A semiconductor test floor needs a floor-standing test handler for small integrated circuits. Devices arrive loose in bulk, lying any way up and either end first, or in shipping tubes. The handler brings each one to an electrical tester's contacts, holds it for the test and drops it into the bin for the category that the tester reports. One operator tends several machines, so filling, emptying and clearing jams must be quick. Two people must be able to roll the machine to another tester.

It has to fit:
- the wide SO-16 package (JEDEC MS-013): 10.3 x 10.3 mm over the leads, 2.65 mm high, leads at 1.27 mm
- shipping tubes of 14 x 6 x 500 mm
- a tester that wants separate force and sense contacts on every lead, linked by two 37-pin D connectors with 4-40 UNC screw locks
- 115 V mains (IEC C14) and air at 5.5 bar (G1/4)

It works indoors in a static-protected area.

| Target | Value |
|---|---|
| Volume | 120 machines a year |
| Sorting | 10 bins, 1,500 devices in each |
| Rate at zero test time, any bin | at least 2,400 an hour |
| Width x depth x height | at most 1,000 x 900 x 2,000 mm |
| Mass | at most 200 kg |
| Power, protection | at most 250 W, IP20 |
| Sideways push at 1.1 m height | 200 N without tipping |
| Lead coplanarity after handling | within 0.10 mm |
| Surfaces that touch devices | dissipative or conductive, earthed (IEC 61340-5-1) |
| Moving drives | out of finger reach with covers shut; emergency stop to ISO 13850 |
| Jams | cleared by the operator within 2 minutes |
| Build cost | at most 9,000 US dollars |

# The design

## What 1.5 seconds and half a gram allow

2,400 an hour leaves 1.5 s for a device of about 0.5 g. Forces from the device's weight are tiny. The hard parts are lead damage, static, jams and hand-over between stations.

| Question | Taken | Also weighed | Why it loses |
|---|---|---|---|
| Transport | tracks sloping 30° or more | vacuum picker | two driven axes, vacuum and vision strain the cost aim; a device slides by itself while friction stays under tan 30° = 0.58 |
| Sorting | one shuttle over ten fixed lanes | moving row of bins | 508 mm row + 457 mm travel = 965 mm; 17 mm a side remains, less than one 20 mm frame tube |
| Reversed devices | sixteen relays swap lead n for n + 8 | camera and turning station | another axis inside the 1.5 s, and more cost |
| Pressing on the contacts | 12 mm air cylinder | the 3 N solenoids used elsewhere | the contacts need 13 N |

The tester must recognise a reversed device from its protection diodes before it applies power. That is a demand on its program, which the buyer has yet to confirm.

## Two supplies, one track

Loose devices go into a vibrating bowl, 290 mm across. At an estimated climb of 100 mm/s a full spiral carries 9.7 devices a second. We need 0.67, so one in fourteen must lie correctly. A device on its back carries its leads 1.1 mm up, and they clear a 0.9 mm rail along the wall. Other positions are pushed off a 5.8 mm ledge, back into the bowl. On its back the device also slides mostly on plastic, not on its leads, as far as the contactor.

Three spring-steel leaves, 1.9 mm thick and leaning 35°, are the bowl's only guide. They should put its resonance near 58 Hz, an estimate still to be tested. The controller covers 40 to 140 Hz, so it can follow the real value. Running near resonance keeps the magnet to 60 VA.

The shipping tube is filled level, then swings 120° over the top to stand at 60°. A short length of track pivots 7.5° to line up with either supply and shuts the other. Two stacked bodies are 4.7 mm high, so no mouth where devices queue is higher than 4.6 mm.

The chute runs across the machine and the test track runs front to back. A twisted passage turns the device 90° between them and keeps it on its back.

## Sixteen leads, thirty-two contacts

The device stops on a sprung lifter, clear of the contacts. A blade takes it down 1.8 mm. Each lead lands on a force probe, and a bronze bridge on the blade links its upper face to a sense probe. The force is 16 x 0.45 N + 16 x 0.35 N = 12.8 N. Flow controls on the cylinder hold the blade to 125 mm/s.

## Shuttle and lanes

A 24-tooth XL pulley moves the carriage 121.92 mm a turn, or 0.61 mm a motor step. The lane mouths flare to 15 mm against a 10.8 mm pocket, which allows 2.1 mm of error each way, so a direct stepper is fine enough. The pocket's floor stands 0.6 mm over the lanes. Two 10 mm shafts, 597 mm between blocks, sag about 0.2 mm under their own weight and the 0.4 kg carriage, so most of the step remains.

Cycle to the farthest lane, 279 mm away: 0.05 s to open, 0.4 s to slide 330 mm to the shuttle's gate (friction 0.2), 0.33 s out, 0.12 s to empty and 0.33 s back, about 1.25 s in all.

| Axis | Needs | Has |
|---|---|---|
| Bowl, ±0.15° | about 2.2 N m at resonance (estimate) | 3.5 N m |
| Shuttle | 0.6 kg with rotor and pulleys x 20 m/s² = 12 N, plus friction | 30 N |
| Pusher | 12.8 N, plus 0.7 N lifter spring | 45 N (5.5 bar x 113 mm² = 62 N before losses) |
| Four stop and gate pins | a full tube's queue, 24 g, weighs 0.24 N | 3 N |
| Tube loader, held by friction | about 0.7 N m, full and level | 320 N x 0.2 x (8.7 + 6.3 mm) = 0.96 N m; the outer friction washer is pressed only by a 16 mm steel washer |

## A frame that carries but does not align

Welded 40 x 20 x 2.5 mm tube takes the weight, so the skins can be 1.52 and 1.9 mm sheet and the mass stays down. A weldment cannot hold a 0.3 mm track step. The test station is therefore pinned to the shuttle's drive beam, and its frame bolts sit in 9 mm holes. The transformer stands opposite the bowl to balance it. Four castors, rated 80 kg each, let two people roll the machine, and four feet level it at the tester.

## Materials and processes at 120 a year

| Pieces | Material | Process and what it asks |
|---|---|---|
| Frame | mild steel S235 | sawn, drilled, welded, powder coated |
| Skins, deck, bezel, guards | steel DC01 | laser cut and bent; corner reliefs, no tooling |
| Bowl and its tracks | stainless steel 304 | laser cut, rolled, wound from flat bar, welded; selector and outlet guide milled |
| Feeder base | cast iron | sand cast and turned; a plain disc |
| Tracks, carriage, lane bed | aluminium 6061-T6 | milled, with rounded inside corners; conductive nickel on the lane bed only |
| Contact block, lifter | dissipative acetal | milled |
| Pusher blade | dissipative PC | milled |
| Twist track | dissipative resin | printed; a cutter cannot follow a twisted passage |
| Bins, 1,200 a year | dissipative HDPE | rotationally moulded, mouth milled; a core could not leave through a 34 x 62 mm mouth |
| Front cover | acrylic | laser cut, bent hot |

Motor, solenoids, cylinder, probes, ball bushes, sensors, drives and supplies are bought.

## Wires, air and stopping

Power for the bowl and shuttle rises in the left rear corner, signals and solenoid leads in the right. The shuttle's flat cable rolls on a shelf of the electrics panel. Two 4 mm hoses serve the pusher. The stop button, cover switch and lid switch share one safety relay, which cuts the bowl, shuttle and solenoids and dumps the air. Only the start key restarts the cycle.

## Building it and clearing it

Order: frame, electrics, lanes with shuttle, test station, skins and head, bowl and chute, then bins and covers. Two latches free the deck lid beside the test track; slots in the track's roof let a probe move a stuck device. The pivoting track lifts out once its knob is off. Two screws release the pusher. Two more release the guard in front of the parked shuttle; the amber cover, held part way open, keeps the drives stopped meanwhile.

## Against the brief

| Target | Verdict |
|---|---|
| 10 bins, 1,500 each | ten bins: met; 42 x 203 x 161 mm under the mouth holds about 1,950 at 40% fill: to be tested |
| 2,400 an hour | 1.25 s calculated, 2,880 an hour: to be tested, with the bowl's yield |
| SO-16, tubes | met: 10.8 x 3.4 mm track for 10.65 x 2.65 mm at most; 14.4 mm guide for a 14 mm tube |
| Tester, mains, air | met: two 37-pin D sockets with 4-40 UNC screw locks, one for the 32 test leads; C14 inlet; G1/4 coupling, 10 bar |
| Size | met: 888 x 793 x 1,744 mm, over pan, air coupling and raised tube; 1,816 mm high while the tube swings over |
| 200 kg | 180 kg estimated; to be weighed |
| 250 W | 139 W / 0.85 + 60 W = 224 W before transformer loss: to be tested |
| IP20 | met with every bin in: vent slots are 7 mm wide or less; in front of the shuttle, 308.5 - 301.5 = 7 mm remain between the skirt's end plates and the column posts, and 8.2 mm under the skirt, over a lane's floor; a 12.5 mm ball stays out. Missed with a bin out: 400.9 - 381.4 = 19.5 mm are open between lane bed and tray wall, and a strip must close them |
| 200 N push | 1,766 N x 0.19 m / 1.1 m = 305 N, from an estimated centre of mass: to be tested |
| Leads | to be tested; from the return curve on, devices slide on their feet |
| Static | tracks earthed; bought urethane pin pads, the shuttle's path to earth through its ball bushes and the field of the plain acrylic cover to be tested |
| Finger reach | met: the shuttle parks at x = 240, and the column wall's skirt, which ends at 220, would let a finger in there. A screwed guard carries the skirt on to x = 300, as far as it runs on the left. Open ends would still leave slanting gaps of at least 14.7 mm back to the column posts, so a welded plate, 30 mm deep, closes the guard's end and the skirt's left end; the 7 mm that remain beside each post are too narrow for a 12 mm finger. Over the bowl drive's cover, 177.7 - 172 = 5.7 mm remain |
| Emergency stop | missed: the safety relay resets by itself, so air returns to the pusher as soon as the button is freed; a relay with manual reset, wired to a reset button, must replace it, and then be tested |
| Jams in 2 minutes | to be tested, also in the parked shuttle, behind its guard's two screws |
| Build cost | not costed, and open until the parts list is priced; served by gravity transport, one shuttle motor, lead-swapping relays, and sheet parts without tooling |

design.py (build123d, millimetres) builds the pieces and their assembly, and ends with product, the parts list, where each made piece names the folder of its shop programs. Its other words: bodies: what moves as one, the first standing still; joins: how the copies of a body hold; joints: a tree, each at 0 in the pose drawn; stops: copies that meet at the end of a range; couples: gears, screws, belts and cables; springs: their two ends; cables: drawn only; order: each copy with the way it comes from, and how far; show: about six seconds of the product at work; bends: pressed aside as the other moves; yearly: how many are made in a year; spec: the ratings, loads, sizes and flows of such a product; drives: what moves each axis; tools: tool points with their payload. Part 1 of 6:

FILE: design.py
"""Gravity test handler for SO-16 devices: bowl feeder, test station, ten-lane shuttle sorter and ten bins."""

from collections import Counter, defaultdict
from math import acos, asin, atan2, cos, degrees, hypot, pi, radians, sin, tan

from build123d import *


# Stock
SHEET, SHEET_14, SHEET_13, SHEET_11, FOIL = 1.52, 1.9, 2.28, 3.04, 0.91
PLATE_3_16, PLATE_1_4, PLATE_5_16, PLATE_3_8, PLATE_1_2, PLATE_3_4 = 4.76, 6.35, 7.94, 9.53, 12.7, 19.05
BEND_R, RELIEF, CORNER_GAP = 2, 2, 0.2
EDGE_BREAK, FOIL_BREAK = 0.3, 0.2  # on the cut edges of pieces that are too large or too limp to tumble
FILM, BOARD, ACRYLIC = 0.8, 1.6, 3
CUTTER_R, LEAD_IN = 3.5, 0.5  # inside corners of milled pieces, chamfers of fitting bores
RIVET_NUTS, RIVET_GRIP = {4: (6, 8.5), 5: (7, 10), 6: (9, 12)}, 3.5  # hole, and length as set; where the thread begins
CLINCH_NUTS = {3: (4.2, 6.3, 1.5), 4: (5.4, 7.9, 2), 5: (6.4, 8.7, 2)}  # hole, body, height
WASHER, HEAVY_WASHER, OVERSIZE = 1.6, 3, 9  # a piece on oversize holes and heavy washers is set by 1.5 each way
SMALL_WASHER, TOOTHED = 1, 0.6  # plain and serrated washer M5
DOWEL, DIAMOND = (3, 12), (2.97, 0.5)  # ISO 2338, both shanks m6; a diamond pin's head and lands, which take up 0.15 along the line of the pins

# Cabinet
HALF, DEPTH, SKIRT_Z, KNEE_Z, SLOPE = 330, 750, 30, 262, 35
COLUMN_Y, SIDE_FLANGE, SKIRT_FLANGE, RECESS = 500, 20, 12, 4
HEAD_LEFT, HEAD_Y, HEAD_Z, DECK_Z, DECK_FLANGE = -380, 60, 955, 1125, 25
SEAM_Z = DECK_Z - DECK_FLANGE - 0.5
HOUSING_X, HOUSING_Z, WALL_Y = (-194, 140), 750, 504
LEDGE_X, LEDGE_Y, LEDGE_Z, LEDGE_DROP = (-300, 220), 486, 716, 82
LEDGE_RETURN = 30
SHUTTLE_GUARD_X, SHUTTLE_GUARD_H = (LEDGE_X[1] + 1, -LEDGE_X[0]), 32  # it carries the skirt on past the parked shuttle, and comes off for a jam there
WELL_X, WELL_Y, WELL_DEPTH = (82, 212), (250, 548), 60
GROMMET_D, KEYPAD_PASSAGE, DISPLAY_PASSAGE, MAGNET_LEAD_Y = 12, (210, 1030), (50, 880), 58  # cable holes
STOP_AT, POST_AT, LATCH_YS = (257, 445), (7, 320), (178, 443)
LID_X, LID_Y, LID_LAP, LID_FLANGE, LID_GAP, LID_LIFT = 36, (108, 625), 10, 20, 0.3, 80  # the latches free this lid; jams are cleared under it
LID_OPENING, LID_SWITCH_Y = [(300, 405), (228, 405)], 200  # the deck's opening keeps clear of the stop button
LATCH_PIVOT, LATCH_SWING = (-47, 5), 45
APRON_SLOT_AT, APRON_SLOT = (301, 194), (44, 3)
WALL_SHIM = 2  # takes up the welded frame's tolerance
SIDE_VENT_Y, SIDE_VENT_ZS = 625, (815, 980)
BAR_Y, BAR_Z, BAR_STAND, BAR_SECTION = (110, 690), 198, 10, (25, 12)
BOX_Y, BOX_Z, BOX_DEPTH = (690, 750), (712, 905), 55
D_SOCKETS, D_SOCKET_SCREW, D_SOCKET_CUT = (-38, 38), 31.75, (57, 12)  # 37-pin D sockets for handshake and test leads
SCREW_LOCK, JACK_THREAD = (4.75, 6, 8), (2.84, 4.5)  # across flats, height and stud; 4-40 UNC for the plug's jackscrews
TESTER_PASSAGES = [(701.5, sum(BOX_Z) / 2 + z) for z in D_SOCKETS]
AIR_AT = (HALF, 690, 240)
HATCH_X, HATCH_Y, HATCH_LAP = (-150, 60), (270, 475), 20  # opening under the contactor

# Frame of 40 x 20 x 2.5 tube
TUBE_W, TUBE_H, TUBE_WALL, TUBE_R = 40, 20, 2.5, 3
OUTER_X = HALF - SHEET
INNER_X, FRAME_X = OUTER_X - TUBE_H, OUTER_X - TUBE_H / 2
FRONT_Y, REAR_Y, TOP_Z = RECESS + SHEET, DEPTH - SHEET, DECK_Z - SHEET
CASTOR_H = 95
BASE_Z = CASTOR_H + PLATE_3_16
POST_YS = (COLUMN_Y + TUBE_W / 2, REAR_Y - TUBE_W / 2)
CASTORS = [(x, y) for x in (-255, 255) for y in (175, 625)]
FEET = [(k * x, y) for k in (-1, 1) for x, y in ((160, 85), (295, 700))]
BED_RAIL_S = (320, 535)

# Rear door, rear panel and electrics panel
DOOR_HALF, DOOR_Z, HINGE_ZS, LOCK_AT = 306, (262, 1097), (400, 960), (280, 700)
HINGE_X, HINGE_Y, DOOR_SWING = -308, DEPTH + 5, 180
FAN_AT, FAN_PITCH, INLET_AT = (60, 200), 71.5, (-200, 200)
DOOR_FLANGE, DOOR_STOP, DOOR_STOP_ZS = 13, (113, 30), (600, 900)
PANEL_Z, SHELF, PASSAGE_AT, PASSAGE_D = (160, 545), 64, (70, 350), 50
TRANSFORMER_AT = (215, 420)  # opposite the feeder's weight

# Bezel, display and keypad
BEZEL_X, BEZEL_Y, BEZEL_Z = (-354, 322), -32, (958, 1119)
CHIN_X, CHIN_Z = (-188, 124), 786
STRIP_X, STRIP_Z = (-306, 66), (1055, 1100)
DISPLAY_HOOD = dict(x=(-171, 98), z=(804, 980), foot=-12, tilt=17, length=140)
KEYPAD_HOOD = dict(x=(120, 299), z=(975, 1096), foot=-20, tilt=13, length=106)
SCREEN_AT, SCREEN = (-83, 70), (146, 114)
KEY, KEY_PITCH, STANDOFF_H = (16, 12), (21, 23), 8
FIRST_KEY = (138, 17)
KEY_MATRIX = {"Grey key": [(column, row) for row in range(4) for column in (4, 5, 6)] + [(0, 1), (2, 1), (1, 2), (1, 0)],
              "White key": [(3, 0), (7, 0), (7, 2)], "Yellow key": [(7, 1)]}
KEY_AT = {(column, row): (FIRST_KEY[0] + column * KEY_PITCH[0], FIRST_KEY[1] + row * KEY_PITCH[1]) for cells in KEY_MATRIX.values() for column, row in cells}
RED_KEYS = [(26, 20 + 20 * j) for j in range(6)] + [(72, 105), (60, 30)]
START_KEY = (72, 78)
KEYPAD_POSTS = [(135, 86), (132, 17), (180, 17), (200, 74), (253.5, 28.5), (285, 86)]
SOFT_KEY_POSTS = [(48, 122), (48, 55), (84, 16)]
SCREEN_POSTS = [(SCREEN_AT[0] + i * 79, SCREEN_AT[1] + j * 45) for i in (-1, 1) for j in (-1, 1)]
KEYPAD_BOARD, SOFT_KEY_BOARD = (124, 296, 5, 100), (10, 94, 6, 134)
BEZEL_BRACKETS, BRACKET_SCREW = [(-330, 1046), (80, 1046), (301, 1046)], 11.5

# Track for JEDEC MS-013 (SO-16 wide, 10.65 x 2.65 at most)
TRACK_W, WIDE_W, TRACK_H, BAND = 10.8, 12, 3.4, 12  # chute, curves and lanes are wide
STEP, FLARE_L = 0.3, 12  # each floor lies a step under the one before, and each mouth is flared
DEVICE_L, LEAD_PITCH = 10.3, 1.27
DROP_X, DROP_Y = -50.8, 235

# Lanes and bins; s runs up the slope from the knee, h stands square on it
LANES, PITCH, LANE_FLARE = 10, 50.8, 1.5
LANE_XS = [(i - (LANES - 1) / 2) * PITCH for i in range(LANES)]
GUIDE_XS = [(i - LANES / 2) * PITCH for i in range(LANES + 1)]
BED_UNDER = -FRONT_Y
BED_TOP = BED_UNDER + PLATE_3_8
BED_HALF, APRON_HALF, LANE_S, APRON_S, EAR_X = 306.5, 308, (250, 650), 318, 286
BED_SHOULDER_S = APRON_S + 3
GUIDE_S, VIEW_GAP, MOUTH_S, EDGE_X = (255, 562), 5, (566, 632), 278
EDGE_MID = (EDGE_X + APRON_HALF) / 2
EXIT_S, ENTRY_S, BAR_S, GUIDE_SCREW_S, HOOD_S = 428, 600, 372, 505, 350
LANE_BOARD, LANE_POST_H, SENSOR_WELL, SENSOR_EYE = (524, 36), 12, (10.2, 3.6), 5.5  # a sensor's face lies against the ceiling of its well
LANE_POSTS = [(-4 * PITCH, -12), (-PITCH, 12), (PITCH, -12), (4 * PITCH, 12)]
BAY_HALF, BAY_Y, BAY_Z, BIN_SENSOR_Z = (LANES * PITCH - SHEET) / 2, 201.5, 216, 290
BIN_W, BIN_D, BIN_H, BIN_FRONT, BIN_RAKE, BIN_R, BIN_WALL = 48, 209.5, 242, 166, 66, 6, 3
GRIP_W, GRIP_H, BIN_MOUTH = 28, 16, (34, 62, 195)
# Dividers keep each bin under its lane; an earthed spring finger snaps into a groove in its underside
DIVIDER_Y, DIVIDER_H, DETENT_Y, DETENT_R, DETENT_DEPTH, DETENT_PRESS = (20, 150), 20, 120, 5, 1.6, 0.3
BIN_SPRING_T, BIN_SPRING_Y, BIN_FINGER_W, HUMP_SLOPE = 0.46, (163, 187), 16, 35
COVER_HALF, COVER_FRONT, COVER_REAR, COVER_NOTCH = 305, (188, 496), (360, 560), (264, 474)
PIVOT_S, PIVOT_H, HINGE_SCREWS, COVER_BEND = 455, 24.5, (-23, -11), 4
FRICTION_WASHER, HINGE_SPRING = (18, 6.4, 1.6), (12.5, 6.2, 1.8)
SWITCH_S, MAGNET_L = 397, 3  # cover interlock

# Shuttle
HOME_X, SHAFT_D, SHAFT_SS, SHAFT_H = 240, 10, (666, 708), -25.5
POCKET_S, GATE_S, CARRIAGE_H, CARRIAGE_HALF = (650.5, 691.5), 661, (-38, -13), 30
PULLEY_TEETH, BELT_PITCH, BELT_TEETH, BELT_W, BELT_BACK, BELT_TOOTH = 24, 5.08, 240, 9.5, 1.05, (2.4, 1.3)  # XL
PULLEY_R = PULLEY_TEETH * BELT_PITCH / 2 / pi - 0.25
PULLEY_X, PULLEY_H, BELT_S = (BELT_TEETH - PULLEY_TEETH) * BELT_PITCH / 4, -46, 729
BEAM_S, BLOCK_X, BUFFER_L, STRIP_S = 750, BED_HALF - PLATE_5_16, 27, 668
BELT_GAP, GUARD_S, GUARD_H = 3.5, 694, -10.5  # the belt comes off through the gap between carriage and beam
# A guard on each side of the test station lifts out by itself, between the bed's ears; its tab hides the pulley's nips
GUARDS, GUARD_END, GUARD_FLANGE = {"Belt guard": (1, -36), "Motor guard": (-1, -95)}, EAR_X - 2, (PULLEY_X - 60, 25)  # side, and inner end
NIP_TAB = (253, 723.5, 58)  # inner edge, front face, length
SHUTTLE_END = BLOCK_X - BUFFER_L - CARRIAGE_HALF
# A clip on the shelf grips the flat cable's fixed end, beyond the travel of its loop; from there the cable rises clear of the shelf's edge
SHELF_CLIP_X, SHELF_CLIP_BORE, FLAT_CABLE_RISE = -12, 3.7, 8
MOTOR_FACE, MOTOR_HOLES, MOTOR_PILOT, MOTOR_SHAFT = 56.4, 47.14, 38.1, 6.35  # NEMA 23
STROKE, PIN_REACH, NOSE_L, TIP = 3, 13.9, 6, (5, 6, 1.5)  # tip: diameter, length, floor
BARRIER_HEAD, POCKET_BEAM = (2, 10), (6, 667, -1.7)  # a light barrier sees the device at the gate: x of its faces, s, and height from the pocket's top
FOOT_S, FOOT_H, FOOT_TOE = (760, 780), (-71, 32), -41  # the test station's foot, which is pinned to the drive beam

# Test station; Y runs down the track and Z stands square on it
TEST_SLOPE, ENTRY_R, RETURN_R, TRACK_HALF = 35, 60, 70, 20.1
HOLD_Y, ESCAPE_Y, SITE_Y, STOP_Y = 103, 120, 200, 244
TRACK_UNDER, RAIL_TOP = TRACK_H / 2 - PLATE_1_2, TRACK_H / 2 + PLATE_1_2
PUSH, PUSH_SPARE, PUSHER_Z, BRIDGE_Z, ROD_SPAN = 3, 2, 23, 42, 19
PUSHER_BUSH, PUSHER_ROD_L = (12, 6.03, 35), 56  # LM6LUU: long bushes take the tilt from the depth screw, which stands off the cylinder's axis
# A meter-out speed controller in each of the cylinder's M5 ports sets the pusher's speed
CYLINDER_HALF, PORT_ZS, PORT_THREAD, HOSE_OUTLET = 12.5, (6, 18), (5, 4), (17, 6)  # outlet: from the port's axis, and from the cylinder's face
BRIDGE_FRONT, BRIDGE_HALF, STOP_W = 14, 32, PLATE_1_4
RAIL_SLOT, RAIL_SLOT_YS = 5.5, [(12, 58), (132, 186), (302, 360)]  # a probe moves a stuck device along through these
NEST, NEST_FLANGE, BLADE, DEPTH_SCREW_AT, REST_PAD = (32, 20), 4, (22, 10.8), (16.5, -12), (6, 5)
BLADE_HEAD, BLADE_CORNER, BLADE_SCREW_Y, BLADE_SEAT = (31, 27, 8), 9, 9, 4.5
# A device slides in on a sprung lifter, with its leads clear of the probes, and the pusher takes both down
LIFT, LIFT_SPARE, LIFTER_PLAY, LIFTER_HEAD_T = 1.8, 0.3, 0.05, 3
LIFTER, LIFTER_FOOT = (4.3, NEST[1] / 2 - 0.1), (3.2, 12)  # half sizes
LIFTER_RIB, TRACK_LEDGE = (3.9, 0.8), (3.95, 44, 24)  # ledges in the track, then the lifter's ribs, centre the body under its leads
LIFTER_SPRING = dict(wire=0.3, outer=4, active_coils=8, free_length=12, fitted_length=8)
SITE_FLOOR, NEST_FOOT = -TRACK_H / 2 - STEP / 2 - LIFT, TRACK_UNDER - NEST_FLANGE
# Four-wire contacts: a lead lies on its force probe, and a bridge on the blade links its upper side to the sense probe
PROBE_DS, PROBE_STEPS, PROBE_TAIL = (0.76, 0.6, 0.45), (8.5, 11.5), (0.4, 3)  # receptacle, barrel and plunger, where the first two end, and the solder tail
TAIL_HOLE, PROBE_HOLE, PROBE_GUIDE = 0.65, 0.8, (-12.2, -7.2)
LEAD_Z = (SITE_FLOOR + 2.35, SITE_FLOOR + 2.6)
# Free, all tips stand 0.5 over the bridges' faces: a force probe gives 0.75 of its 1.3 and presses with 0.45 N, a sense probe 0.35 N, all together 13 N
PROBES = {"Force probe": (4.8, LEAD_Z[0] + 0.2), "Sense probe": (9.8, LEAD_Z[1] + 0.2)}  # x, and the tip as drawn, 0.2 into what it presses on
CONTACT_BRIDGE, BRIDGE_W, BRIDGE_T, BRIDGE_GROOVE = (4.3, 10.8), 0.74, 0.61, (0.8, 0.3)
BLADE_Z = LEAD_Z[1] + BRIDGE_T - BRIDGE_GROOVE[1]
SITE_BEAM, DIMPLE_AT = (16.5, 4, -0.2), (-2.2, -3.55)  # light barrier at the stop finger; the dimple at lead 1
TWIST_PASSAGE, TWIST_MOUTH, TWIST_LEAD, TWIST_NECK, PROBE_SLOT = (11.2, 4.2), (13.2, 4.5), 28, (10, 18), 4
LOAD_BOARD, LOAD_HOLES = (-19, 64, -46, 46), [(x, y) for x in (-14, 14) for y in (-15, 15)]
PLATE_X = DROP_X - TRACK_HALF - PLATE_3_8
DECK_RAIL_XS, STAY_AT = (PLATE_X - TUBE_H / 2, -150), (524, 900)

# Bowl feeder, heights above the deck
FEEDER_AT, PEDESTAL, PEDESTAL_SHIFT = (-250, 400), (224, 244, 44), 9
CLIP_XS, CLIP_Z, CLIP_DROP, CLIP_BORE = (-243, -206, -169), 33, 11, 6
MOUNT_R, MOUNT_H, FEEDER_D, FEEDER_T, PILLAR = 85, 15, 258, 24, (12, 2.5)
MOUNT_Z = PEDESTAL[2] + PLATE_1_4
FEEDER_TOP = MOUNT_Z + MOUNT_H + FEEDER_T
SKIRT_R, SKIRT_RANGE, TOP_PLATE_Z, TOP_PLATE_D = FEEDER_D / 2 + 0.15, (54, 172), 165, 230
# The leaves' thickness tunes bowl against base just under 60 Hz; a narrow waist keeps their ends from slipping in the clamps
LEAF_T, LEAF_WAIST = SHEET_14, 12
LEAF_R, LEAF_LEAN, LEAF_W, LEAF_L, LEAF_CLAMP, BLOCK = 95, 35, 32, 82, 14, (40, 15.2)
ARMATURE_H, MAGNET_GAP, SHIM, SHIMS, TWIST = 16, 0.8, 0.3, 3, 0.15  # shims over the armature set the gap
BOWL_Z, BOWL_R, BOWL_H, RIM_H = TOP_PLATE_Z + PLATE_1_2, 145, 120, 22
LEDGE, SPIRAL_PITCH, SPIRAL_TURNS = (14, 3), 48, 29 / 16  # the spiral starts flush with the floor
EXIT_Z = BOWL_Z + SHEET_11 + SPIRAL_PITCH * SPIRAL_TURNS
# Selector: only a device on its back, with its leads to the sides, overhangs the rail and stays on the narrow ledge
SELECT_ANGLE, SELECT_RAIL, SELECT_LEDGE, WIPER_L = 40, (1.2, 0.9), 5.8, 28
CANT, CANT_AT = 5, 27  # spiral and selector slope toward the wall, the selector most at this angle
CHANNEL_R, CHANNEL_HALF, CHANNEL_FLOOR, EXIT_BEND, OUTLET_BEND = 150.6, 7.5, 2.85, 60, 80
RAMP_ANGLES, RAMP_PITCH, RAMP_LIP = (-2, 200), 106, (2, 4)
FENCE, FENCE_R, FENCE_SHIFT, PAN_START = (2, 25), 203, -10, -45
KNOB_Z, KNOB_THREAD, STALK_D, STALK_THREADS, CONE, CONE_POST = 425, 16, 8, (33, 18), (60, 18), (24, 80)
CHUTE_START, CHUTE_SLOPE, CHUTE_R, CHUTE_FOOT = (-292.3, 1332.8), 30, 110, 1.5
CHUTE_MOUTH, CHUTE_KNOB = (24, 4), (34, 12, 15)  # only the roof opens at the mouth: length and rise
TONGUE, TONGUE_W, TONGUE_TIP, TONGUE_SCREWS = (-41, 25), 12, 15, (12, 20)  # along the chute, from its lip
# Tube loader: it is filled level, and swung up over a drum that keeps the tube shut
MERGE_X, TUBE_SLOPE, GUIDE_L, GUIDE_TUBE = -153, 60, 440, (19, 2.3)
DRUM_AT, DRUM_R, DRUM_GAP, CHEEK_T, SHOULDER_L = (42, -8), 22, 0.5, 7.9, 32
LOADER_WASHER, LOADER_SPRING = (24, 8.4, 2), (16, 8.2, 6.5)
HOLDER_X, HOLDER_WALL, TUBE_END, SOCKET_END, SEAT_X, SQUEEZE = (14, 100), 8, 23.6, 34, 55, 0.2
SHIPPING_TUBE = (14, 6, 500)
# Feed switch: a length of track that swings to the bowl's chute or to the tube's branch and shuts the other; the knob clamps it
KNOB_AT, SWITCH_PIN, SWITCH_SWING = (212, -7), 7, 7.5  # the knob along and across the chute; the pivot lies opposite
SWITCH_R, SWITCH_END, SWITCH_HALF, SWITCH_GAP = 46.5, 4, (7, 4.5), 0.3  # inlet and outlet from the pivot, and half widths there
SWITCH_MOUTH, BRANCH_MOUTH, ENTRY_MOUTH = (0.3, 0.8), (0.2, 1), 0.6  # floor and roof open so far; where devices queue, no mouth is as high as two of them, 4.7
BRANCH_R, CHUTE_ROOF = 40, 17

ABOVE, BELOW = (Align.CENTER, Align.CENTER, Align.MIN), (Align.CENTER, Align.CENTER, Align.MAX)
CUT = Mode.SUBTRACT
UP, DOWN, LEFT, RIGHT, FRONT, BACK = (0, 0, 1), (0, 0, -1), (-1, 0, 0), (1, 0, 0), (0, -1, 0), (0, 1, 0)
COARSE = {3: 0.5, 4: 0.7, 5: 0.8, 6: 1, 8: 1.25, 12: 1.75}
CLEARANCE = {3: 3.4, 4: 4.5, 5: 5.5, 6: 6.6}


# ---------------------------------------------------------------- features that many pieces share


def sind(angle):
    return sin(radians(angle))


def cosd(angle):
    return cos(radians(angle))


def tand(angle):
    return tan(radians(angle))


def polar(r, angle, centre=(0, 0)):
    return centre[0] + r * cosd(angle), centre[1] + r * sind(angle)


def mid(pair):
    return (pair[0] + pair[1]) / 2


def span(pair):
    return pair[1] - pair[0]


def slope_yz(s, h):
    """Cabinet y and z of a place on the sloping front."""
    return s * cosd(SLOPE) - h * sind(SLOPE), KNEE_Z + s * sind(SLOPE) + h * cosd(SLOPE)


def slope_z(y, h=0):
    return KNEE_Z + y * tand(SLOPE) + h / cosd(SLOPE)


def facing(point, way, x_dir=None):
    return Location(Plane(point, x_dir=x_dir, z_dir=way))


def block(x, y, z, mode=Mode.ADD):
    """A box between three pairs of limits."""
    with Locations((mid(x), mid(y), mid(z))):
        Box(abs(span(x)), abs(span(y)), abs(span(z)), mode=mode)


def pin(d, length, point=(0, 0, 0), way=UP, mode=Mode.ADD):
    """A round boss, or a hole, from a point along a direction."""
    with Locations(facing(point, way)):
        Cylinder(d / 2, length, align=ABOVE, mode=mode)


def bore(d, length, point=(0, 0, 0), way=UP, ends=(0, 1)):
    """A reamed hole right through, with a lead-in at these ends."""
    pin(d, length, point, way, CUT)
    for end in ends:
        with Locations(facing(Vector(point) + Vector(way) * length * end, Vector(way) * (1 - 2 * end))):
            Cone(d / 2 + LEAD_IN, d / 2, LEAD_IN, align=ABOVE, mode=CUT)


def prism(corners, z, plane=Plane.XY, radius=0, mode=Mode.ADD):
    """A polygon, its corners rounded, extruded between two heights over a plane."""
    with BuildSketch(plane.offset(z[0]), mode=Mode.PRIVATE) as section:
        Polygon(*corners, align=None)
        if radius:
            fillet(section.vertices(), radius)
    extrude(section.sketch, span(z), dir=plane.z_dir, mode=mode)


def window(x, y, z, plane=Plane.XY, radius=0, mode=CUT):
    prism([(x[0], y[0]), (x[1], y[0]), (x[1], y[1]), (x[0], y[1])], z, plane, radius, mode)


def slots(points, length, width, z, plane=Plane.XY, angle=0, mode=CUT):
    with BuildSketch(plane.offset(z[0]), mode=Mode.PRIVATE) as section:
        with Locations(*points):
            SlotOverall(length, width, rotation=angle)
    extrude(section.sketch, span(z), dir=plane.z_dir, mode=mode)


def turned(profile, mode=Mode.ADD):
    """A profile of (radius, z) revolved about Z."""
    with BuildSketch(Plane.XZ, mode=Mode.PRIVATE) as section:
        Polygon(*profile, align=None)
    revolve(section.sketch, Axis.Z, mode=mode)


def flange(start, end, out, normal, t, legs, r, grow):
    """Bends and legs that leave a sheet's edge; legs are (angle, length between mould lines)."""
    along, here, solids = (end - start).normalized(), start, []
    setbacks = [(r + t * (angle > 0)) * tand(abs(angle) / 2) for angle, _ in legs] + [0]
    for k, (angle, length) in enumerate(legs):
        hinge = Axis(here + normal * (r + t if angle > 0 else -r), out.cross(normal) * (1 if angle > 0 else -1))
        root = Face(Wire.make_polygon([here, here + (end - start), here + (end - start) + normal * t, here + normal * t]))
        solids.append(Solid.revolve(root, abs(angle), hinge))
        out, normal = out * cosd(angle) + normal * sind(angle), normal * cosd(angle) - out * sind(angle)
        here = hinge.position - normal * (r + t if angle > 0 else -r)
        a, b = here - along * grow[0], here + (end - start) + along * grow[1]
        flat = length - setbacks[k] - setbacks[k + 1]
        solids.append(Solid.extrude(Face(Wire.make_polygon([a, b, b + normal * t, a + normal * t])), out * flat))
        here += out * flat
    return solids


def folded(corners, normal, walls, t=SHEET, r=BEND_R):
    """A sheet with these corners, its thickness toward normal. walls: {edge: height, or [(angle, length), ...]}."""
    corners, normal, count = [Vector(c) for c in corners], Vector(normal).normalized(), len(corners)
    walls = {k: legs if isinstance(legs, list) else [(90, legs)] for k, legs in walls.items()}
    ways = [(corners[(k + 1) % count] - corners[k]).normalized() for k in range(count)]
    hand = 1 if sum(corners[k - 1].cross(corners[k]).dot(normal) for k in range(count)) > 0 else -1
    outs = [way.cross(normal) * hand for way in ways]
    backs = [(r + t * (walls[k][0][0] > 0)) * tand(abs(walls[k][0][0]) / 2) if k in walls else 0 for k in range(count)]
    turns = [degrees(atan2(ways[k - 1].cross(ways[k]).dot(normal) * hand, ways[k - 1].dot(ways[k]))) for k in range(count)]
    web = [corners[k] + (ways[k] * backs[k - 1] - ways[k - 1] * backs[k]) / sind(turns[k]) for k in range(count)]
    solids, reliefs = [Solid.extrude(Face(Wire.make_polygon(web)), normal * t)], []
    for k, legs in walls.items():
        ends, grow = [], []
        for corner, neighbour, inward in ((k, (k - 1) % count, ways[k]), ((k + 1) % count, (k + 1) % count, -ways[k])):
            notched = turns[corner] < 0 or neighbour in walls
            trim = RELIEF if turns[corner] < 0 else RELIEF / 2 if notched else 0
            ends.append(web[corner] + inward * trim)
            grow.append(trim + r * tand(turns[corner] / 2) - CORNER_GAP if neighbour in walls else 0)
            if notched:
                centre = web[corner] + inward * (trim - RELIEF / 2)
                reliefs.append(Solid.make_cylinder(RELIEF / 2, t, Plane(centre, z_dir=normal)))
        solids += flange(*ends, outs[k], normal, t, legs, r, grow)
    solids[0] = solids[0].cut(*reliefs) if reliefs else solids[0]
    add(solids)


def break_edges(panel, size):
    """Breaks a panel's outline, windows and slots on both faces; round holes, reliefs and the inside of closed corners stay as they are cut."""
    if not size:
        return
    faces = panel.faces()
    skin = list(faces.filter_by(GeomType.PLANE).sort_by(SortBy.AREA)[-2:])
    for face in skin:  # both faces run on over each bend
        for edge in face.edges().filter_by(GeomType.LINE):
            skin += [f for f in faces if f not in skin and edge in f.edges() and f.normal_at(edge @ 0.5).dot(face.normal_at(edge @ 0.5)) > 0.999]
    sides = Counter(edge for face in skin for edge in face.edges().filter_by(GeomType.LINE))
    rim = ShapeList(edge for edge, count in sides.items() if count == 1 and edge.length > 4 * RELIEF)
    chamfer([edge for edge in rim if not any(CORNER_GAP / 2 < edge.distance_to(other) < SHEET / 2 for other in rim.filter_by(Axis(edge)))], size)


class Route:
    """The centre line of a track in a plane: lengths, and (radius, angle) curves that turn left if positive."""

    def __init__(self, start, heading, *legs):
        self.start, self.heading, self.legs = start, heading, legs
        self.lengths = [leg[0] * radians(abs(leg[1])) if isinstance(leg, tuple) else leg for leg in legs]
        self.length = sum(self.lengths)

    def pose(self, distance, left=0):
        point, heading = self.start, self.heading
        for leg, length in zip(self.legs, self.lengths):
            run = max(min(distance, length), 0)
            if isinstance(leg, tuple):
                side, turn = 90 if leg[1] > 0 else -90, leg[1] * run / length
                point = polar(leg[0], heading + turn - side, polar(leg[0], heading + side, point))
                heading += turn
            else:
                point = polar(run, heading, point)
            distance -= length
        return polar(left, heading + 90, point), heading

    def at(self, distance, left=0):
        return self.pose(distance, left)[0]

    def band(self, right, left):
        edges, done = [Edge.make_line(self.at(d, right), self.at(d, left)) for d in (0, self.length)], 0
        for leg, length in zip(self.legs, self.lengths):
            for side in (right, left):
                a, m, b = (self.at(done + length * f, side) for f in (0, 0.5, 1))
                edges.append(Edge.make_three_point_arc(a, m, b) if isinstance(leg, tuple) else Edge.make_line(a, b))
            done += length
        face = Face(Wire.combine(edges)[0])
        return face if face.normal_at().Z > 0 else -face


def arc_way(radius, start, end):
    return Route(polar(radius, start), start + 90, (radius, end - start))


def strip_of(route, right, left, z, mode=Mode.ADD):
    extrude(Pos(0, 0, z[0]) * route.band(right, left), span(z), dir=UP, mode=mode)


def flare(route, width, spread, z):
    """Opens the start of a track by this much a side, or by a pair for its right and its left."""
    (right, left), narrow = spread if isinstance(spread, tuple) else (spread, spread), width / 2 - 0.5
    prism([route.at(0, -width / 2 - right), route.at(FLARE_L, -narrow), route.at(FLARE_L, narrow), route.at(0, width / 2 + left)], z, mode=CUT)


# ---------------------------------------------------------------- where the stations and pieces stand

CABINET = Location()
SLOPED = Pos(0, 0, KNEE_Z) * Rot(SLOPE, 0, 0)
SHUTTLE = SLOPED * Pos(HOME_X, 0, 0)
FEEDER = Pos(*FEEDER_AT, DECK_Z)
CHUTE = facing((DROP_X, DROP_Y, DECK_Z), FRONT, RIGHT)
MECHANISM = facing((DROP_X, 0, 0), RIGHT, BACK)
ELECTRICS = facing((0, COLUMN_Y + TUBE_W + SHEET_14, PANEL_Z[0]), BACK, LEFT)
DISPLAY, KEYPAD = (Pos(0, hood["foot"], hood["z"][0]) * Rot(90 - hood["tilt"], 0, 0) for hood in (DISPLAY_HOOD, KEYPAD_HOOD))

# The device's way: chute, twist, entry curve, test track, return curve, shuttle
CHUTE_RUN = (DROP_X - CHUTE_START[0] - CHUTE_R * (1 - sind(CHUTE_SLOPE))) / cosd(CHUTE_SLOPE)
CHUTE_DROP = CHUTE_RUN * sind(CHUTE_SLOPE) + CHUTE_R * cosd(CHUTE_SLOPE)
CHUTE_WAY = Route((CHUTE_START[0] - DROP_X, CHUTE_START[1] - DECK_Z), -CHUTE_SLOPE, CHUTE_RUN, (CHUTE_R, CHUTE_SLOPE - 90),
                  CHUTE_START[1] - DECK_Z - CHUTE_DROP - CHUTE_FOOT)
CHUTE_LIP = CHUTE_WAY.at(0, -TRACK_H / 2)
MERGE = (MERGE_X - CHUTE_START[0]) / cosd(CHUTE_SLOPE)
ARM = Pos(*CHUTE_WAY.at(MERGE)) * Rot(0, 0, 180 - TUBE_SLOPE)
DRUM = ARM * Pos(*DRUM_AT)
LOADER, LOADER_SWING = CHUTE * DRUM, 180 - TUBE_SLOPE
CHUTE_BACK, CHUTE_FACE = WIDE_W / 2 - PLATE_3_4, WIDE_W / 2 + SHEET
CHEEK_Z = (CHUTE_FACE + LOADER_WASHER[2], CHUTE_FACE + LOADER_WASHER[2] + CHEEK_T)
TUBE_FLOOR = TRACK_H / 2 + 1 - STEP - DRUM_AT[1]
GUIDE_OFFSET = TUBE_FLOOR + GUIDE_TUBE[1] - GUIDE_TUBE[0] / 2
HOLDER_HALF = GUIDE_TUBE[0] / 2 + 0.1 + HOLDER_WALL
HOLDER_SIDES = (GUIDE_OFFSET - HOLDER_HALF, GUIDE_OFFSET + HOLDER_HALF)
SWITCH = Pos(*CHUTE_WAY.at(KNOB_AT[0], SWITCH_PIN)) * Rot(0, 0, -CHUTE_SLOPE)
SWITCH_Z = (0.2 - WIDE_W / 2, CHUTE_FACE + PLATE_3_16)
# The branch curves round to end a step over the raised switch
BRANCH_TURN, BRANCH_START = TUBE_SLOPE - CHUTE_SLOPE - SWITCH_SWING, DRUM_AT[0] + DRUM_R
BRANCH_CORNER = ((KNOB_AT[0] - MERGE) * sind(SWITCH_SWING) - SWITCH_PIN * (1 - cosd(SWITCH_SWING)) + STEP) / sind(BRANCH_TURN)
BRANCH_WAY = Route(polar(BRANCH_START, 180 - TUBE_SLOPE, CHUTE_WAY.at(MERGE)), -TUBE_SLOPE, BRANCH_START - BRANCH_CORNER - BRANCH_R * tand(BRANCH_TURN / 2),
                   (BRANCH_R, BRANCH_TURN), BRANCH_CORNER)
POCKET_TOP = BED_TOP + 2 * STEP
RETURN_CENTRE = slope_yz(POCKET_S[1] + 0.5, POCKET_TOP - TRACK_H / 2 + STEP + RETURN_R)
RETURN_START, TEST_END = (polar(RETURN_R + rise, 90 - TEST_SLOPE, RETURN_CENTRE) for rise in (0, 2 * STEP))
TEST_L = (TEST_END[0] - DROP_Y - ENTRY_R + (ENTRY_R + STEP) * sind(TEST_SLOPE)) / cosd(TEST_SLOPE)
TEST_START = polar(-TEST_L, -TEST_SLOPE, TEST_END)
TWIST_Z = (TEST_START[1] + (ENTRY_R + STEP) * cosd(TEST_SLOPE), TOP_Z - 2)
ENTRY_WAY = Route((0, 0), -90, (ENTRY_R, 90 - TEST_SLOPE))
RETURN_WAY = Route((0, 0), -TEST_SLOPE, (RETURN_R, TEST_SLOPE + SLOPE - 180))
ENTRY, RETURN = MECHANISM * Pos(DROP_Y, TWIST_Z[0]), MECHANISM * Pos(*RETURN_START)
TEST = Pos(DROP_X, *TEST_START) * Rot(-TEST_SLOPE, 0, 0)
SITE = TEST * Pos(0, SITE_Y, 0)

# Its way in the bowl, counter-clockwise: spiral, selector, out through the wall, down the ramp, along the outlet to the chute
SELECT_R = BOWL_R - SHEET - DEVICE_L / 2
EXIT_TURN = degrees(acos((SELECT_R - EXIT_BEND) / (CHANNEL_R - EXIT_BEND)))
SPIRAL_SINK = LEDGE[0] / 2 * sind(CANT)  # its inner edge starts flush with the floor
SELECT_RISE = SELECT_R * (1 - cosd(CANT_AT)) * sind(CANT)  # of the selector's start
SELECT_START, SELECT_Z = RAMP_ANGLES[0] - EXIT_TURN - SELECT_ANGLE, EXIT_Z - SPIRAL_SINK - 2 * STEP - SELECT_RISE - CHANNEL_FLOOR
SELECTOR = FEEDER * Pos(0, 0, SELECT_Z) * Rot(0, 0, SELECT_START)
SELECT_HINGE = Rot(0, 0, CANT_AT) * Pos(SELECT_R, 0, CHANNEL_FLOOR)
EXIT_WAY = Route(polar(SELECT_R, SELECT_ANGLE), SELECT_ANGLE + 90, (CHANNEL_R - EXIT_BEND) * sind(EXIT_TURN), (EXIT_BEND, EXIT_TURN))
SPIRAL_START, RAMP_TURNS = SELECT_START - 0.2 - 360 * SPIRAL_TURNS, (span(RAMP_ANGLES) - 1) / 360
OUTLET_START, OUTLET_TURN = polar(CHANNEL_R, RAMP_ANGLES[1]), 270 - RAMP_ANGLES[1]
OUTLET_RUN = (OUTLET_START[1] + FEEDER_AT[1] - DROP_Y - OUTLET_BEND * (1 - cosd(OUTLET_TURN))) / sind(OUTLET_TURN)
OUTLET_WAY = Route(OUTLET_START, RAMP_ANGLES[1] + 90, OUTLET_RUN, (OUTLET_BEND, OUTLET_TURN))
OUTLET_R = FEEDER_AT[1] - DROP_Y + CHANNEL_HALF + FENCE[0] / 2 + 0.5
FENCE_WAY = Route(polar(FENCE_R, PAN_START, (FENCE_SHIFT, 0)), PAN_START + 90, (FENCE_R, 180 - PAN_START), (OUTLET_R, 87))
PAN_END = degrees(atan2(*FENCE_WAY.at(0, -3)[::-1]))
PAN_Z = CHUTE_LIP[1] + 0.5 - CHANNEL_FLOOR
LEAF_GAP = TOP_PLATE_Z - FEEDER_TOP
SPRINGS = [FEEDER * Rot(0, 0, angle) * Pos(LEAF_R, 0, FEEDER_TOP + LEAF_GAP / 2) for angle in (30, 150, 270)]
SPRING_ENDS = [spring * Rot(turn, 0, 0) for turn in (0, 180) for spring in SPRINGS]
LEAN, LEAF_HOLE = Rot(LEAF_LEAN, 0, 0), (LEAF_L - LEAF_CLAMP) / 2
BLOCK_FOOT = Pos(0, (LEAF_GAP * sind(LEAF_LEAN) - LEAF_T) / 2 / cosd(LEAF_LEAN), -LEAF_GAP / 2)
MOUNTS = [polar(MOUNT_R, angle) for angle in (90, 210, 330)]
PIVOT, PIVOT_LIFT = slope_yz(PIVOT_S, PIVOT_H), PIVOT_H - BED_TOP - SHEET
# Wide open, the cover's front bend lies against the skirt of the column wall
COVER_PITCH, BROW_R = degrees(atan2(COVER_REAR[1] - COVER_FRONT[1], COVER_REAR[0] - COVER_FRONT[0])), COVER_BEND + ACRYLIC
BROW = (COVER_FRONT[0] + BROW_R - PIVOT[0], COVER_FRONT[1] - BROW_R * tand(45 - COVER_PITCH / 2) - PIVOT[1])
COVER_SWING = degrees(atan2(*BROW[::-1]) - acos((LEDGE_Y - BROW_R - PIVOT[0]) / hypot(*BROW))) + 360
BIN_BOARD = facing((0, BAY_Y + STANDOFF_H + BOARD, BIN_SENSOR_Z), FRONT, RIGHT)
BED_BOARDS = [SLOPED * Pos(0, s, BED_TOP - LANE_POST_H - BOARD) for s in (EXIT_S, ENTRY_S)]
CONTROL_AT, CONTROL_BOARD = (-180, 270), (160, 110)
CONTROL_POSTS = [(i * (CONTROL_BOARD[0] / 2 - 5), j * (CONTROL_BOARD[1] / 2 - 5)) for i in (-1, 1) for j in (-1, 1)]
CONTROL = ELECTRICS * Pos(*CONTROL_AT, STANDOFF_H - SHEET_14)
# Keyed sockets on the boards; series and pin count differ wherever the pin-out does
CONTROL_SOCKETS = {
    **{name: (-56 + 14 * k, 44) for k, name in enumerate(("hold finger", "escapement", "test stop", "valve"))}, "shuttle": (6, 44), "bowl": (28, 44), "stepper": (50, 44),
    **{name: (-58 + 13 * k, -44) for k, name in enumerate(("track 1", "track 2", "chute 1", "chute 2", "chute 3", "feed", "site", "lead swap", "cylinder", "pressure"))},
    **{name: (63, 30 - 12 * k) for k, name in enumerate(("exit board", "entry board", "bin board", "keypad", "soft keys", "display"))},
    "supply": (-68, 6), "relay": (-68, 24), "tester": (-61, -30)}
LANE_SOCKET, KEYPAD_SOCKET, SOFT_KEY_SOCKET, LOAD_SOCKET, SWAP_SOCKET = (PASSAGE_AT[0], 11), (200, 88), (78, 52), (56, 0), (54, 32)
# Units on the electrics panel: place, and length, width and height
UNITS = {"Power supply": ((190, 70), (159, 97, 38)), "Terminal block": ((190, 170), (100, 30, 30)), "Earth bar": ((190, 218), (104, 20, 20)),
         "Bowl controller": ((200, 290), (120, 90, 55)), "Safety relay": ((20, 70), (100, 45, 75)),
         "Stepper drive": ((20, 290), (118, 76, 34)), "Valve": ((-100, 100), (70, 18, 32)),
         "Filter regulator": ((-220, 90), (44, 130, 50))}
ROOF_SENSOR = 193
CHUTE_SENSORS = [CHUTE * Pos(*CHUTE_WAY.at(d), z) * Rot(0, 0, 90 - CHUTE_SLOPE) for d, z in ((28, CHUTE_FACE), (178, SWITCH_Z[1]))]
CHUTE_SENSORS += [CHUTE * Pos(*CHUTE_WAY.at(ROOF_SENSOR, CHUTE_ROOF), -2) * Rot(0, 0, -CHUTE_SLOPE) * Rot(-90, 0, 0)]
SENSOR, SENSOR_PITCH = (24, 14, 8), 16
LATCHES = [facing((HALF, y, SEAM_Z), RIGHT, BACK) for y in LATCH_YS]
KEEPERS = [latch * Pos(0, 0, LID_GAP + SHEET) for latch in LATCHES]
HINGES = [facing((HINGE_X, DEPTH, z), BACK, LEFT) for z in HINGE_ZS]
LOCK = facing((LOCK_AT[0], DEPTH, LOCK_AT[1]), BACK, LEFT)
LOCK_REACH = DEPTH - REAR_Y + TUBE_W + 0.5
FEED_SENSOR = FEEDER * Rot(0, 0, RAMP_ANGLES[0] + 22) * Pos(BOWL_R + FENCE[0], 0, BOWL_Z + BOWL_H - PLATE_1_2)
SOLENOIDS = [TEST * Pos(0, HOLD_Y, RAIL_TOP), TEST * Pos(0, ESCAPE_Y, RAIL_TOP), TEST * Pos(0, STOP_Y, RAIL_TOP + PLATE_1_4),
             SHUTTLE * Pos(0, GATE_S, POCKET_TOP + PLATE_1_2)]
MOTOR, IDLER = (SLOPED * facing((x, BELT_S, PULLEY_H), BACK, RIGHT) for x in (-PULLEY_X, PULLEY_X))
MOTOR_SEAT = BEAM_S + PLATE_1_4 - BELT_S
SIDES = (1, -1)

AT = defaultdict(list)


def stand(piece, *places):
    AT[piece] += places


def tube_at(point, along, across):
    """A frame tube that starts at point, runs along one direction and is 20 thick in the other."""
    return facing(point, across, along)


stand("Base plate", Pos(0, 0, CASTOR_H))
stand("Base rail", *[tube_at((k * FRAME_X, FRONT_Y, BASE_Z + TUBE_W / 2), BACK, RIGHT) for k in SIDES])
stand("Base cross rail", *[tube_at((-INNER_X, y, BASE_Z + TUBE_W / 2), RIGHT, FRONT) for y in (FRONT_Y + TUBE_H / 2, REAR_Y - TUBE_H / 2)])
stand("Corner post", *[tube_at((k * FRAME_X, FRONT_Y + TUBE_W / 2, BASE_Z + TUBE_W), UP, LEFT) for k in SIDES])
stand("Column post", *[tube_at((k * FRAME_X, POST_YS[0], BASE_Z + TUBE_W), UP, LEFT) for k in SIDES])
stand("Rear post", *[tube_at((k * FRAME_X, POST_YS[1], BASE_Z + TUBE_W), UP, LEFT) for k in SIDES])
stand("Slope rail", *[tube_at((k * FRAME_X, FRONT_Y, slope_z(FRONT_Y, BED_UNDER - TUBE_W / 2)), (0, cosd(SLOPE), sind(SLOPE)), RIGHT) for k in SIDES])
stand("Apron rail", tube_at((-INNER_X, FRONT_Y + TUBE_H / 2, BAY_Z - SHEET - TUBE_W / 2), RIGHT, FRONT))
stand("Bed rail", *[SLOPED * Pos(-INNER_X, s, BED_UNDER - TUBE_H / 2) for s in BED_RAIL_S])
stand("Top rail", *[tube_at((k * FRAME_X, HEAD_Y + 4, TOP_Z - TUBE_W / 2), BACK, RIGHT) for k in SIDES])
stand("Head rail", *[tube_at((-INNER_X, y, TOP_Z - TUBE_W / 2), RIGHT, FRONT) for y in (HEAD_Y + SHEET + TUBE_H / 2, REAR_Y - TUBE_H / 2)])
stand("Deck rail", *[tube_at((x, HEAD_Y + SHEET + TUBE_H, TOP_Z - TUBE_W / 2), BACK, RIGHT) for x in DECK_RAIL_XS])
stand("Castor fork", *[Pos(x, y, CASTOR_H) for x, y in CASTORS])
stand("Castor wheel", *AT["Castor fork"])
stand("Levelling foot", *[Pos(x, y, 0) for x, y in FEET])
stand("Weld nut M12", *[Pos(x, y, BASE_Z) for x, y in FEET])
stand("Nut M12", *[Pos(x, y, BASE_Z) for x, y in CASTORS], *[facing((x, y, CASTOR_H), DOWN) for x, y in FEET], facing((OUTER_X - SHEET_11, *AIR_AT[1:]), LEFT))

stand("Door stop", *[facing((k * INNER_X, DEPTH - DOOR_FLANGE - 0.2 - PLATE_3_16, z), BACK, (-k, 0, 0)) for k in SIDES for z in DOOR_STOP_ZS])

for name in ("Right side panel", "Left side panel", "Apron", "Bin tray", "Column wall", "Head pan", "Display housing", "Deck", "Head lid", "Bezel",
             "Rear panel", "Rear door", "Exit hood", "Amber cover", "Shuttle guard"):
    stand(name, CABINET)
stand("Service hatch", Pos(0, 0, HOUSING_Z - SHEET))
stand("Skirt end", *[facing((x, LEDGE_Y + 0.5, LEDGE_Z - LEDGE_DROP), RIGHT, BACK) for x in (LEDGE_X[0] - SHEET, SHUTTLE_GUARD_X[1])])
stand("Deck well", Pos(mid(WELL_X), mid(WELL_Y), DECK_Z - WELL_DEPTH))
stand("Lid switch", facing((LID_X - 1 - SENSOR[1] / 2, LID_SWITCH_Y, TOP_Z), DOWN, BACK))
stand("Bezel cheek", *[facing((x, BEZEL_Y + SHEET, CHIN_Z + SHEET + BEND_R), RIGHT, BACK) for x in (CHIN_X[0], CHIN_X[1] - SHEET)])
stand("Bezel bracket", *[Pos(x, BEZEL_Y + SHEET, z) for x, z in BEZEL_BRACKETS])
stand("Name strip", facing((mid(STRIP_X), BEZEL_Y, mid(STRIP_Z)), FRONT, RIGHT))
for name, hood, place in (("Display", DISPLAY_HOOD, DISPLAY), ("Keypad", KEYPAD_HOOD, KEYPAD)):
    stand(f"{name} hood", place)
    stand(f"{name} overlay", place)
    stand(f"{name} hood side", *[facing((x, BEZEL_Y + SHEET, hood["z"][0]), RIGHT, BACK) for x in (hood["x"][0] - SHEET, hood["x"][1])])
stand("Display", DISPLAY * Pos(*SCREEN_AT, -STANDOFF_H))
stand("Keypad board", KEYPAD * Pos(0, 0, -STANDOFF_H - BOARD))
stand("Soft key board", DISPLAY * Pos(0, 0, -STANDOFF_H - BOARD))
for name, cells in KEY_MATRIX.items():
    stand(name, *[KEYPAD * Pos(*KEY_AT[cell], -STANDOFF_H) for cell in cells])
stand("Red key", *[DISPLAY * Pos(*p, -STANDOFF_H) for p in RED_KEYS])
stand("Start key", DISPLAY * Pos(*START_KEY, -STANDOFF_H))
stand("Latch", *LATCHES)
stand("Latch lever", *LATCHES)
stand("Latch keeper", *KEEPERS)
stand("Stop guard", Pos(*STOP_AT, DECK_Z))
stand("Emergency stop button", Pos(*STOP_AT, DECK_Z + SHEET))
stand("Button nut", facing((*STOP_AT, TOP_Z), DOWN))
stand("Earth post", Pos(*POST_AT, DECK_Z))
BAR_SCREW_YS = (BAR_Y[0] + 15, BAR_Y[1] - 15)
stand("Side bar", tube_at((HALF + BAR_STAND + BAR_SECTION[1] / 2, BAR_Y[0], BAR_Z), BACK, RIGHT))
stand("Bar spacer", *[facing((HALF, y, BAR_Z), RIGHT) for y in BAR_SCREW_YS])
stand("Backing plate", *[facing((OUTER_X - SHEET_11, y, BAR_Z), RIGHT, BACK) for y in BAR_SCREW_YS])
stand("Earth lug M6", facing((*POST_AT, TOP_Z), DOWN, LEFT))
stand("Nut M6", AT["Earth lug M6"][0] * Pos(0, 0, 1), *[facing((OUTER_X - SHEET_11, y, BAR_Z), LEFT) for y in BAR_SCREW_YS])
stand("Interface box", facing((HALF, mid(BOX_Y), mid(BOX_Z)), RIGHT, BACK))
stand("Tester socket", *[facing((HALF + BOX_DEPTH / 2, BOX_Y[1], z), BACK, UP) for _, z in TESTER_PASSAGES])
stand("Air inlet", facing(AIR_AT, RIGHT))
stand("Thumb screw", SLOPED * Pos(-FRAME_X, GUIDE_SCREW_S, 0))
stand("Panel spacer", AT["Thumb screw"][0] * Pos(0, 0, BED_UNDER))
stand("Hinge leaf", *HINGES)
stand("Hinge wing", *HINGES)
for name in ("Lock body", "Lock barrel"):
    stand(name, LOCK)
stand("Lock nut", LOCK * Pos(0, 0, -SHEET_14) * Rot(180, 0, 0))
stand("Lock cam", LOCK * Pos(0, 0, -LOCK_REACH - SHEET_11))
stand("Fan", facing((FAN_AT[0], REAR_Y, FAN_AT[1]), FRONT, RIGHT))
stand("Mains inlet", facing((INLET_AT[0], REAR_Y + SHEET_14, INLET_AT[1]), BACK, LEFT))
stand("Transformer", Pos(*TRANSFORMER_AT, BASE_Z))
stand("Electrics panel", ELECTRICS)
stand("Panel grommet", ELECTRICS * Pos(-PASSAGE_AT[0], PASSAGE_AT[1] - PANEL_Z[0]))
stand("Control board", CONTROL)
for name, (place, _) in UNITS.items():
    stand(name, ELECTRICS * Pos(*place))

stand("Lane bed", SLOPED)
stand("Guide plate", *[SLOPED * Pos(x, 0, BED_TOP) for x in GUIDE_XS])
stand("Lane mouth", *[SLOPED * Pos(x, MOUTH_S[0], BED_TOP) for x in LANE_XS])
stand("Edge strip", *[SLOPED * Pos(k * EDGE_MID, 0, BED_TOP) for k in SIDES])
stand("Hold-down bar", SLOPED * Pos(0, BAR_S, BED_TOP + 2 * SHEET))
stand("Light pipe", *[SLOPED * Pos(x, EXIT_S, BED_TOP + SHEET) for x in GUIDE_XS[1:]])
stand("Lane board", *BED_BOARDS, BIN_BOARD)
stand("Bin", *[Pos(x, BAY_Y - BIN_D, BAY_Z) for x in LANE_XS])
stand("Bin divider", *[facing((x - SHEET / 2, 0, BAY_Z), RIGHT, BACK) for x in GUIDE_XS[1:-1]])
stand("Bin spring", Pos(0, 0, BAY_Z - SHEET - BIN_SPRING_T))
HINGE_BLOCK_X = COVER_HALF - FRICTION_WASHER[2] - PLATE_1_2 / 2
stand("Hinge block", *[SLOPED * facing((k * HINGE_BLOCK_X - PLATE_1_2 / 2, PIVOT_S, BED_TOP + SHEET), RIGHT, BACK) for k in SIDES])
stand("Cover cheek", *[facing((x, *PIVOT), RIGHT, BACK) for x in (COVER_HALF, -COVER_HALF - ACRYLIC)])
COVER_HINGES = [facing((k * (COVER_HALF - FRICTION_WASHER[2]), *PIVOT), (k, 0, 0)) for k in SIDES]
stand("Friction washer", *[hinge * Pos(0, 0, z) for z in (0, FRICTION_WASHER[2] + ACRYLIC) for hinge in COVER_HINGES])
stand("Hinge spring", *[hinge * Pos(0, 0, 2 * FRICTION_WASHER[2] + ACRYLIC) for hinge in COVER_HINGES])
stand("Cover pin", *COVER_HINGES)
stand("Cover switch", SLOPED * Pos(EDGE_MID, SWITCH_S, BED_TOP + SHEET) * Rot(0, 0, 90))
stand("Switch magnet", SLOPED * facing((COVER_HALF, SWITCH_S, BED_TOP + SHEET + SENSOR[2]), LEFT))
stand("End block", *[SLOPED * facing((x, 0, 0), RIGHT, BACK) for x in (BLOCK_X, -BED_HALF)])
stand("Guide shaft", *[SLOPED * facing((-BED_HALF, s, SHAFT_H), RIGHT) for s in SHAFT_SS])
stand("Buffer", *[SLOPED * facing((k * BLOCK_X, SHAFT_SS[0], SHAFT_H), (-k, 0, 0)) for k in SIDES])
stand("Carriage", SHUTTLE)
stand("Ball bush LM10UU", *[SHUTTLE * facing((x, s, SHAFT_H), RIGHT) for x, s in ((-30, SHAFT_SS[0]), (1, SHAFT_SS[0]), (-14.5, SHAFT_SS[1]))])
stand("Pocket lid", SHUTTLE * Pos(0, 0, POCKET_TOP))
CLAMP_H = PULLEY_H + PULLEY_R + BELT_BACK
stand("Belt clamp", SHUTTLE * Pos(0, BELT_S + BELT_W / 2, CLAMP_H))
stand("Fork sensor", SHUTTLE * Pos(0, mid(SHAFT_SS), CARRIAGE_H[0]))
FORK_PLUG = (AT["Fork sensor"][0] * Pos(10, 0, -7)).position
stand("Flat cable clip", facing((SHELF_CLIP_X, FORK_PLUG.Y - CLIP_DROP, PANEL_Z[1]), UP, LEFT))
stand("Position strip", SLOPED * Pos(0, STRIP_S, PULLEY_H - FOIL))
stand("Drive beam", SLOPED * facing((0, BEAM_S + PLATE_1_4, 0), FRONT, RIGHT))
for name in GUARDS:
    stand(name, SLOPED * Pos(0, 0, GUARD_H))
stand("Stepper stator", MOTOR * Pos(0, 0, MOTOR_SEAT))
stand("Stepper rotor", *AT["Stepper stator"])
stand("Drive pulley", MOTOR)
stand("Pulley set screw", MOTOR * facing((0, -MOTOR_SHAFT / 2 + 0.5 - 8, 14.5), FRONT))
stand("Idler pulley", IDLER)
stand("Idler axle", IDLER)
stand("Washer M6", IDLER * Pos(0, 0, MOTOR_SEAT))
stand("Lock nut M6", IDLER * Pos(0, 0, MOTOR_SEAT + WASHER))
stand("Bearing inner ring", IDLER * Pos(0, 0, BELT_W / 2 - 5), IDLER * Pos(0, 0, BELT_W / 2))
stand("Bearing outer ring", *AT["Bearing inner ring"])
stand("E-clip", IDLER * Pos(0, 0, BELT_W / 2 - 5.75))
stand("Belt", SLOPED * facing((0, BELT_S, PULLEY_H), BACK, RIGHT))
stand("Solenoid coil", *SOLENOIDS)
stand("Solenoid plunger", *SOLENOIDS)
stand("Finger pad", *[SOLENOIDS[k] * Pos(0, 0, -PIN_REACH - TIP[2]) for k in (0, 1, 3)])

stand("Mechanism plate", MECHANISM * Pos(0, 0, -TRACK_HALF - PLATE_3_8))
stand("Plate stay", facing((-INNER_X + SHEET, *STAY_AT), RIGHT))
stand("Plate foot", SLOPED * facing((PLATE_X - PLATE_3_8, 0, 0), RIGHT, BACK))
stand("Twist track", Pos(DROP_X, DROP_Y, TWIST_Z[0]))
for name, place in (("Entry", ENTRY), ("Return", RETURN)):
    stand(f"{name} curve", place)
    stand(f"{name} cover", place * Pos(0, 0, WIDE_W / 2))
stand("Test track", TEST)
stand("Retaining rail", TEST * Pos(0, 0, TRACK_H / 2))
stand("Stop finger", TEST * facing((-STOP_W / 2, SITE_Y + DEVICE_L / 2, 0), RIGHT, BACK))
stand("Stop stand", TEST * Pos(0, STOP_Y, RAIL_TOP))
stand("Contact block", SITE)
stand("Load board", SITE * Pos(0, 0, NEST_FOOT - BOARD))
stand("Lifter", SITE)
stand("Lifter spring", SITE * Pos(0, 0, NEST_FOOT))
FINGER_YS = [(i - 3.5) * LEAD_PITCH for i in range(8)]
LEADS = [SITE * Rot(0, 0, turn) * Pos(0, y, 0) for turn in (0, 180) for y in FINGER_YS]
PROBE_POINTS = [(k * x, y) for k in SIDES for x, _ in PROBES.values() for y in FINGER_YS]
for name, (x, _) in PROBES.items():
    stand(name, *[lead * Pos(x, 0, NEST_FOOT) for lead in LEADS])
stand("Contact bridge", *[lead * Pos(0, 0, LEAD_Z[1]) for lead in LEADS])
stand("Device", SITE * Pos(0, 0, SITE_FLOOR))
stand("Pusher bridge", SITE * Pos(0, 0, BRIDGE_Z))
stand("Pusher plate", SITE * Pos(0, 0, PUSHER_Z))
stand("Pusher blade", SITE * Pos(0, 0, PUSHER_Z))
stand("Pusher rod", *[SITE * Pos(0, k * ROD_SPAN, PUSHER_Z) for k in SIDES])
stand("Ball bush LM6LUU", *[SITE * Pos(0, k * ROD_SPAN, BRIDGE_Z) for k in SIDES])
stand("Cylinder body", SITE * Pos(0, 0, BRIDGE_Z + PLATE_3_4))
stand("Cylinder rod", *AT["Cylinder body"])
stand("Speed controller", *[AT["Cylinder body"][0] * facing((CYLINDER_HALF, 0, z), RIGHT, BACK) for z in PORT_ZS])
stand("Rest pad", SITE * Pos(*DEPTH_SCREW_AT, RAIL_TOP))
stand("Depth screw", AT["Rest pad"][0] * Pos(0, 0, REST_PAD[1] + 20))
stand("Barrier head", *[place * facing((k * x, y, z), (k, 0, 0)) for place, (x, y, z) in ((SITE, SITE_BEAM), (SHUTTLE * Pos(0, 0, POCKET_TOP), POCKET_BEAM)) for k in SIDES])
TRACK_SENSOR_YS = (70, 290)
stand("Optical sensor", *CHUTE_SENSORS, *[TEST * Pos(0, y, RAIL_TOP) for y in TRACK_SENSOR_YS])

stand("Pedestal", FEEDER * Pos(PEDESTAL_SHIFT, 0, 0))
stand("Pedestal plate", FEEDER * Pos(PEDESTAL_SHIFT, 0, PEDESTAL[2]))
stand("Cable bush", FEEDER * Pos(0, MAGNET_LEAD_Y, MOUNT_Z))
stand("Rubber mount", *[FEEDER * Pos(*p, MOUNT_Z) for p in MOUNTS])
stand("Feeder base", FEEDER * Pos(0, 0, FEEDER_TOP - FEEDER_T))
stand("Spring block", *[end * BLOCK_FOOT for end in SPRING_ENDS])
stand("Leaf spring", *[spring * LEAN * facing((0, -LEAF_T / 2, 0), BACK, LEFT) for spring in SPRINGS])
stand("Spring clamp", *[end * LEAN * facing((0, LEAF_T / 2, -LEAF_HOLE), BACK, LEFT) for end in SPRING_ENDS])
stand("Feeder magnet", FEEDER * Pos(0, 0, FEEDER_TOP))
stand("Armature shim", *[FEEDER * Pos(0, 0, TOP_PLATE_Z - SHIM * (k + 1)) for k in range(SHIMS)])
stand("Feeder armature", AT["Armature shim"][-1])
stand("Top plate", FEEDER * Pos(0, 0, TOP_PLATE_Z))
stand("Drive cover", FEEDER * Pos(0, 0, SKIRT_RANGE[0]) * Rot(0, 0, 90))
stand("Bowl floor", FEEDER * Pos(0, 0, BOWL_Z))
stand("Bowl wall", FEEDER * Pos(0, 0, BOWL_Z) * Rot(0, 0, 90))
stand("Bowl rim", FEEDER * Pos(0, 0, BOWL_Z + BOWL_H - RIM_H / 2) * Rot(0, 0, 120))
stand("Spiral track", FEEDER * Pos(0, 0, BOWL_Z + SHEET_11 - LEDGE[1] / 2 - SPIRAL_SINK) * Rot(0, 0, SPIRAL_START))
stand("Selector", SELECTOR * SELECT_HINGE * Rot(0, CANT, 0) * SELECT_HINGE.inverse())
stand("Exit wiper", SELECTOR * Rot(0, 0, 1) * Pos(BOWL_R - SHEET - 0.9, 0, SELECT_RISE + CHANNEL_FLOOR + TRACK_H + FENCE[1] / 2) * Rot(0, 0, 125))
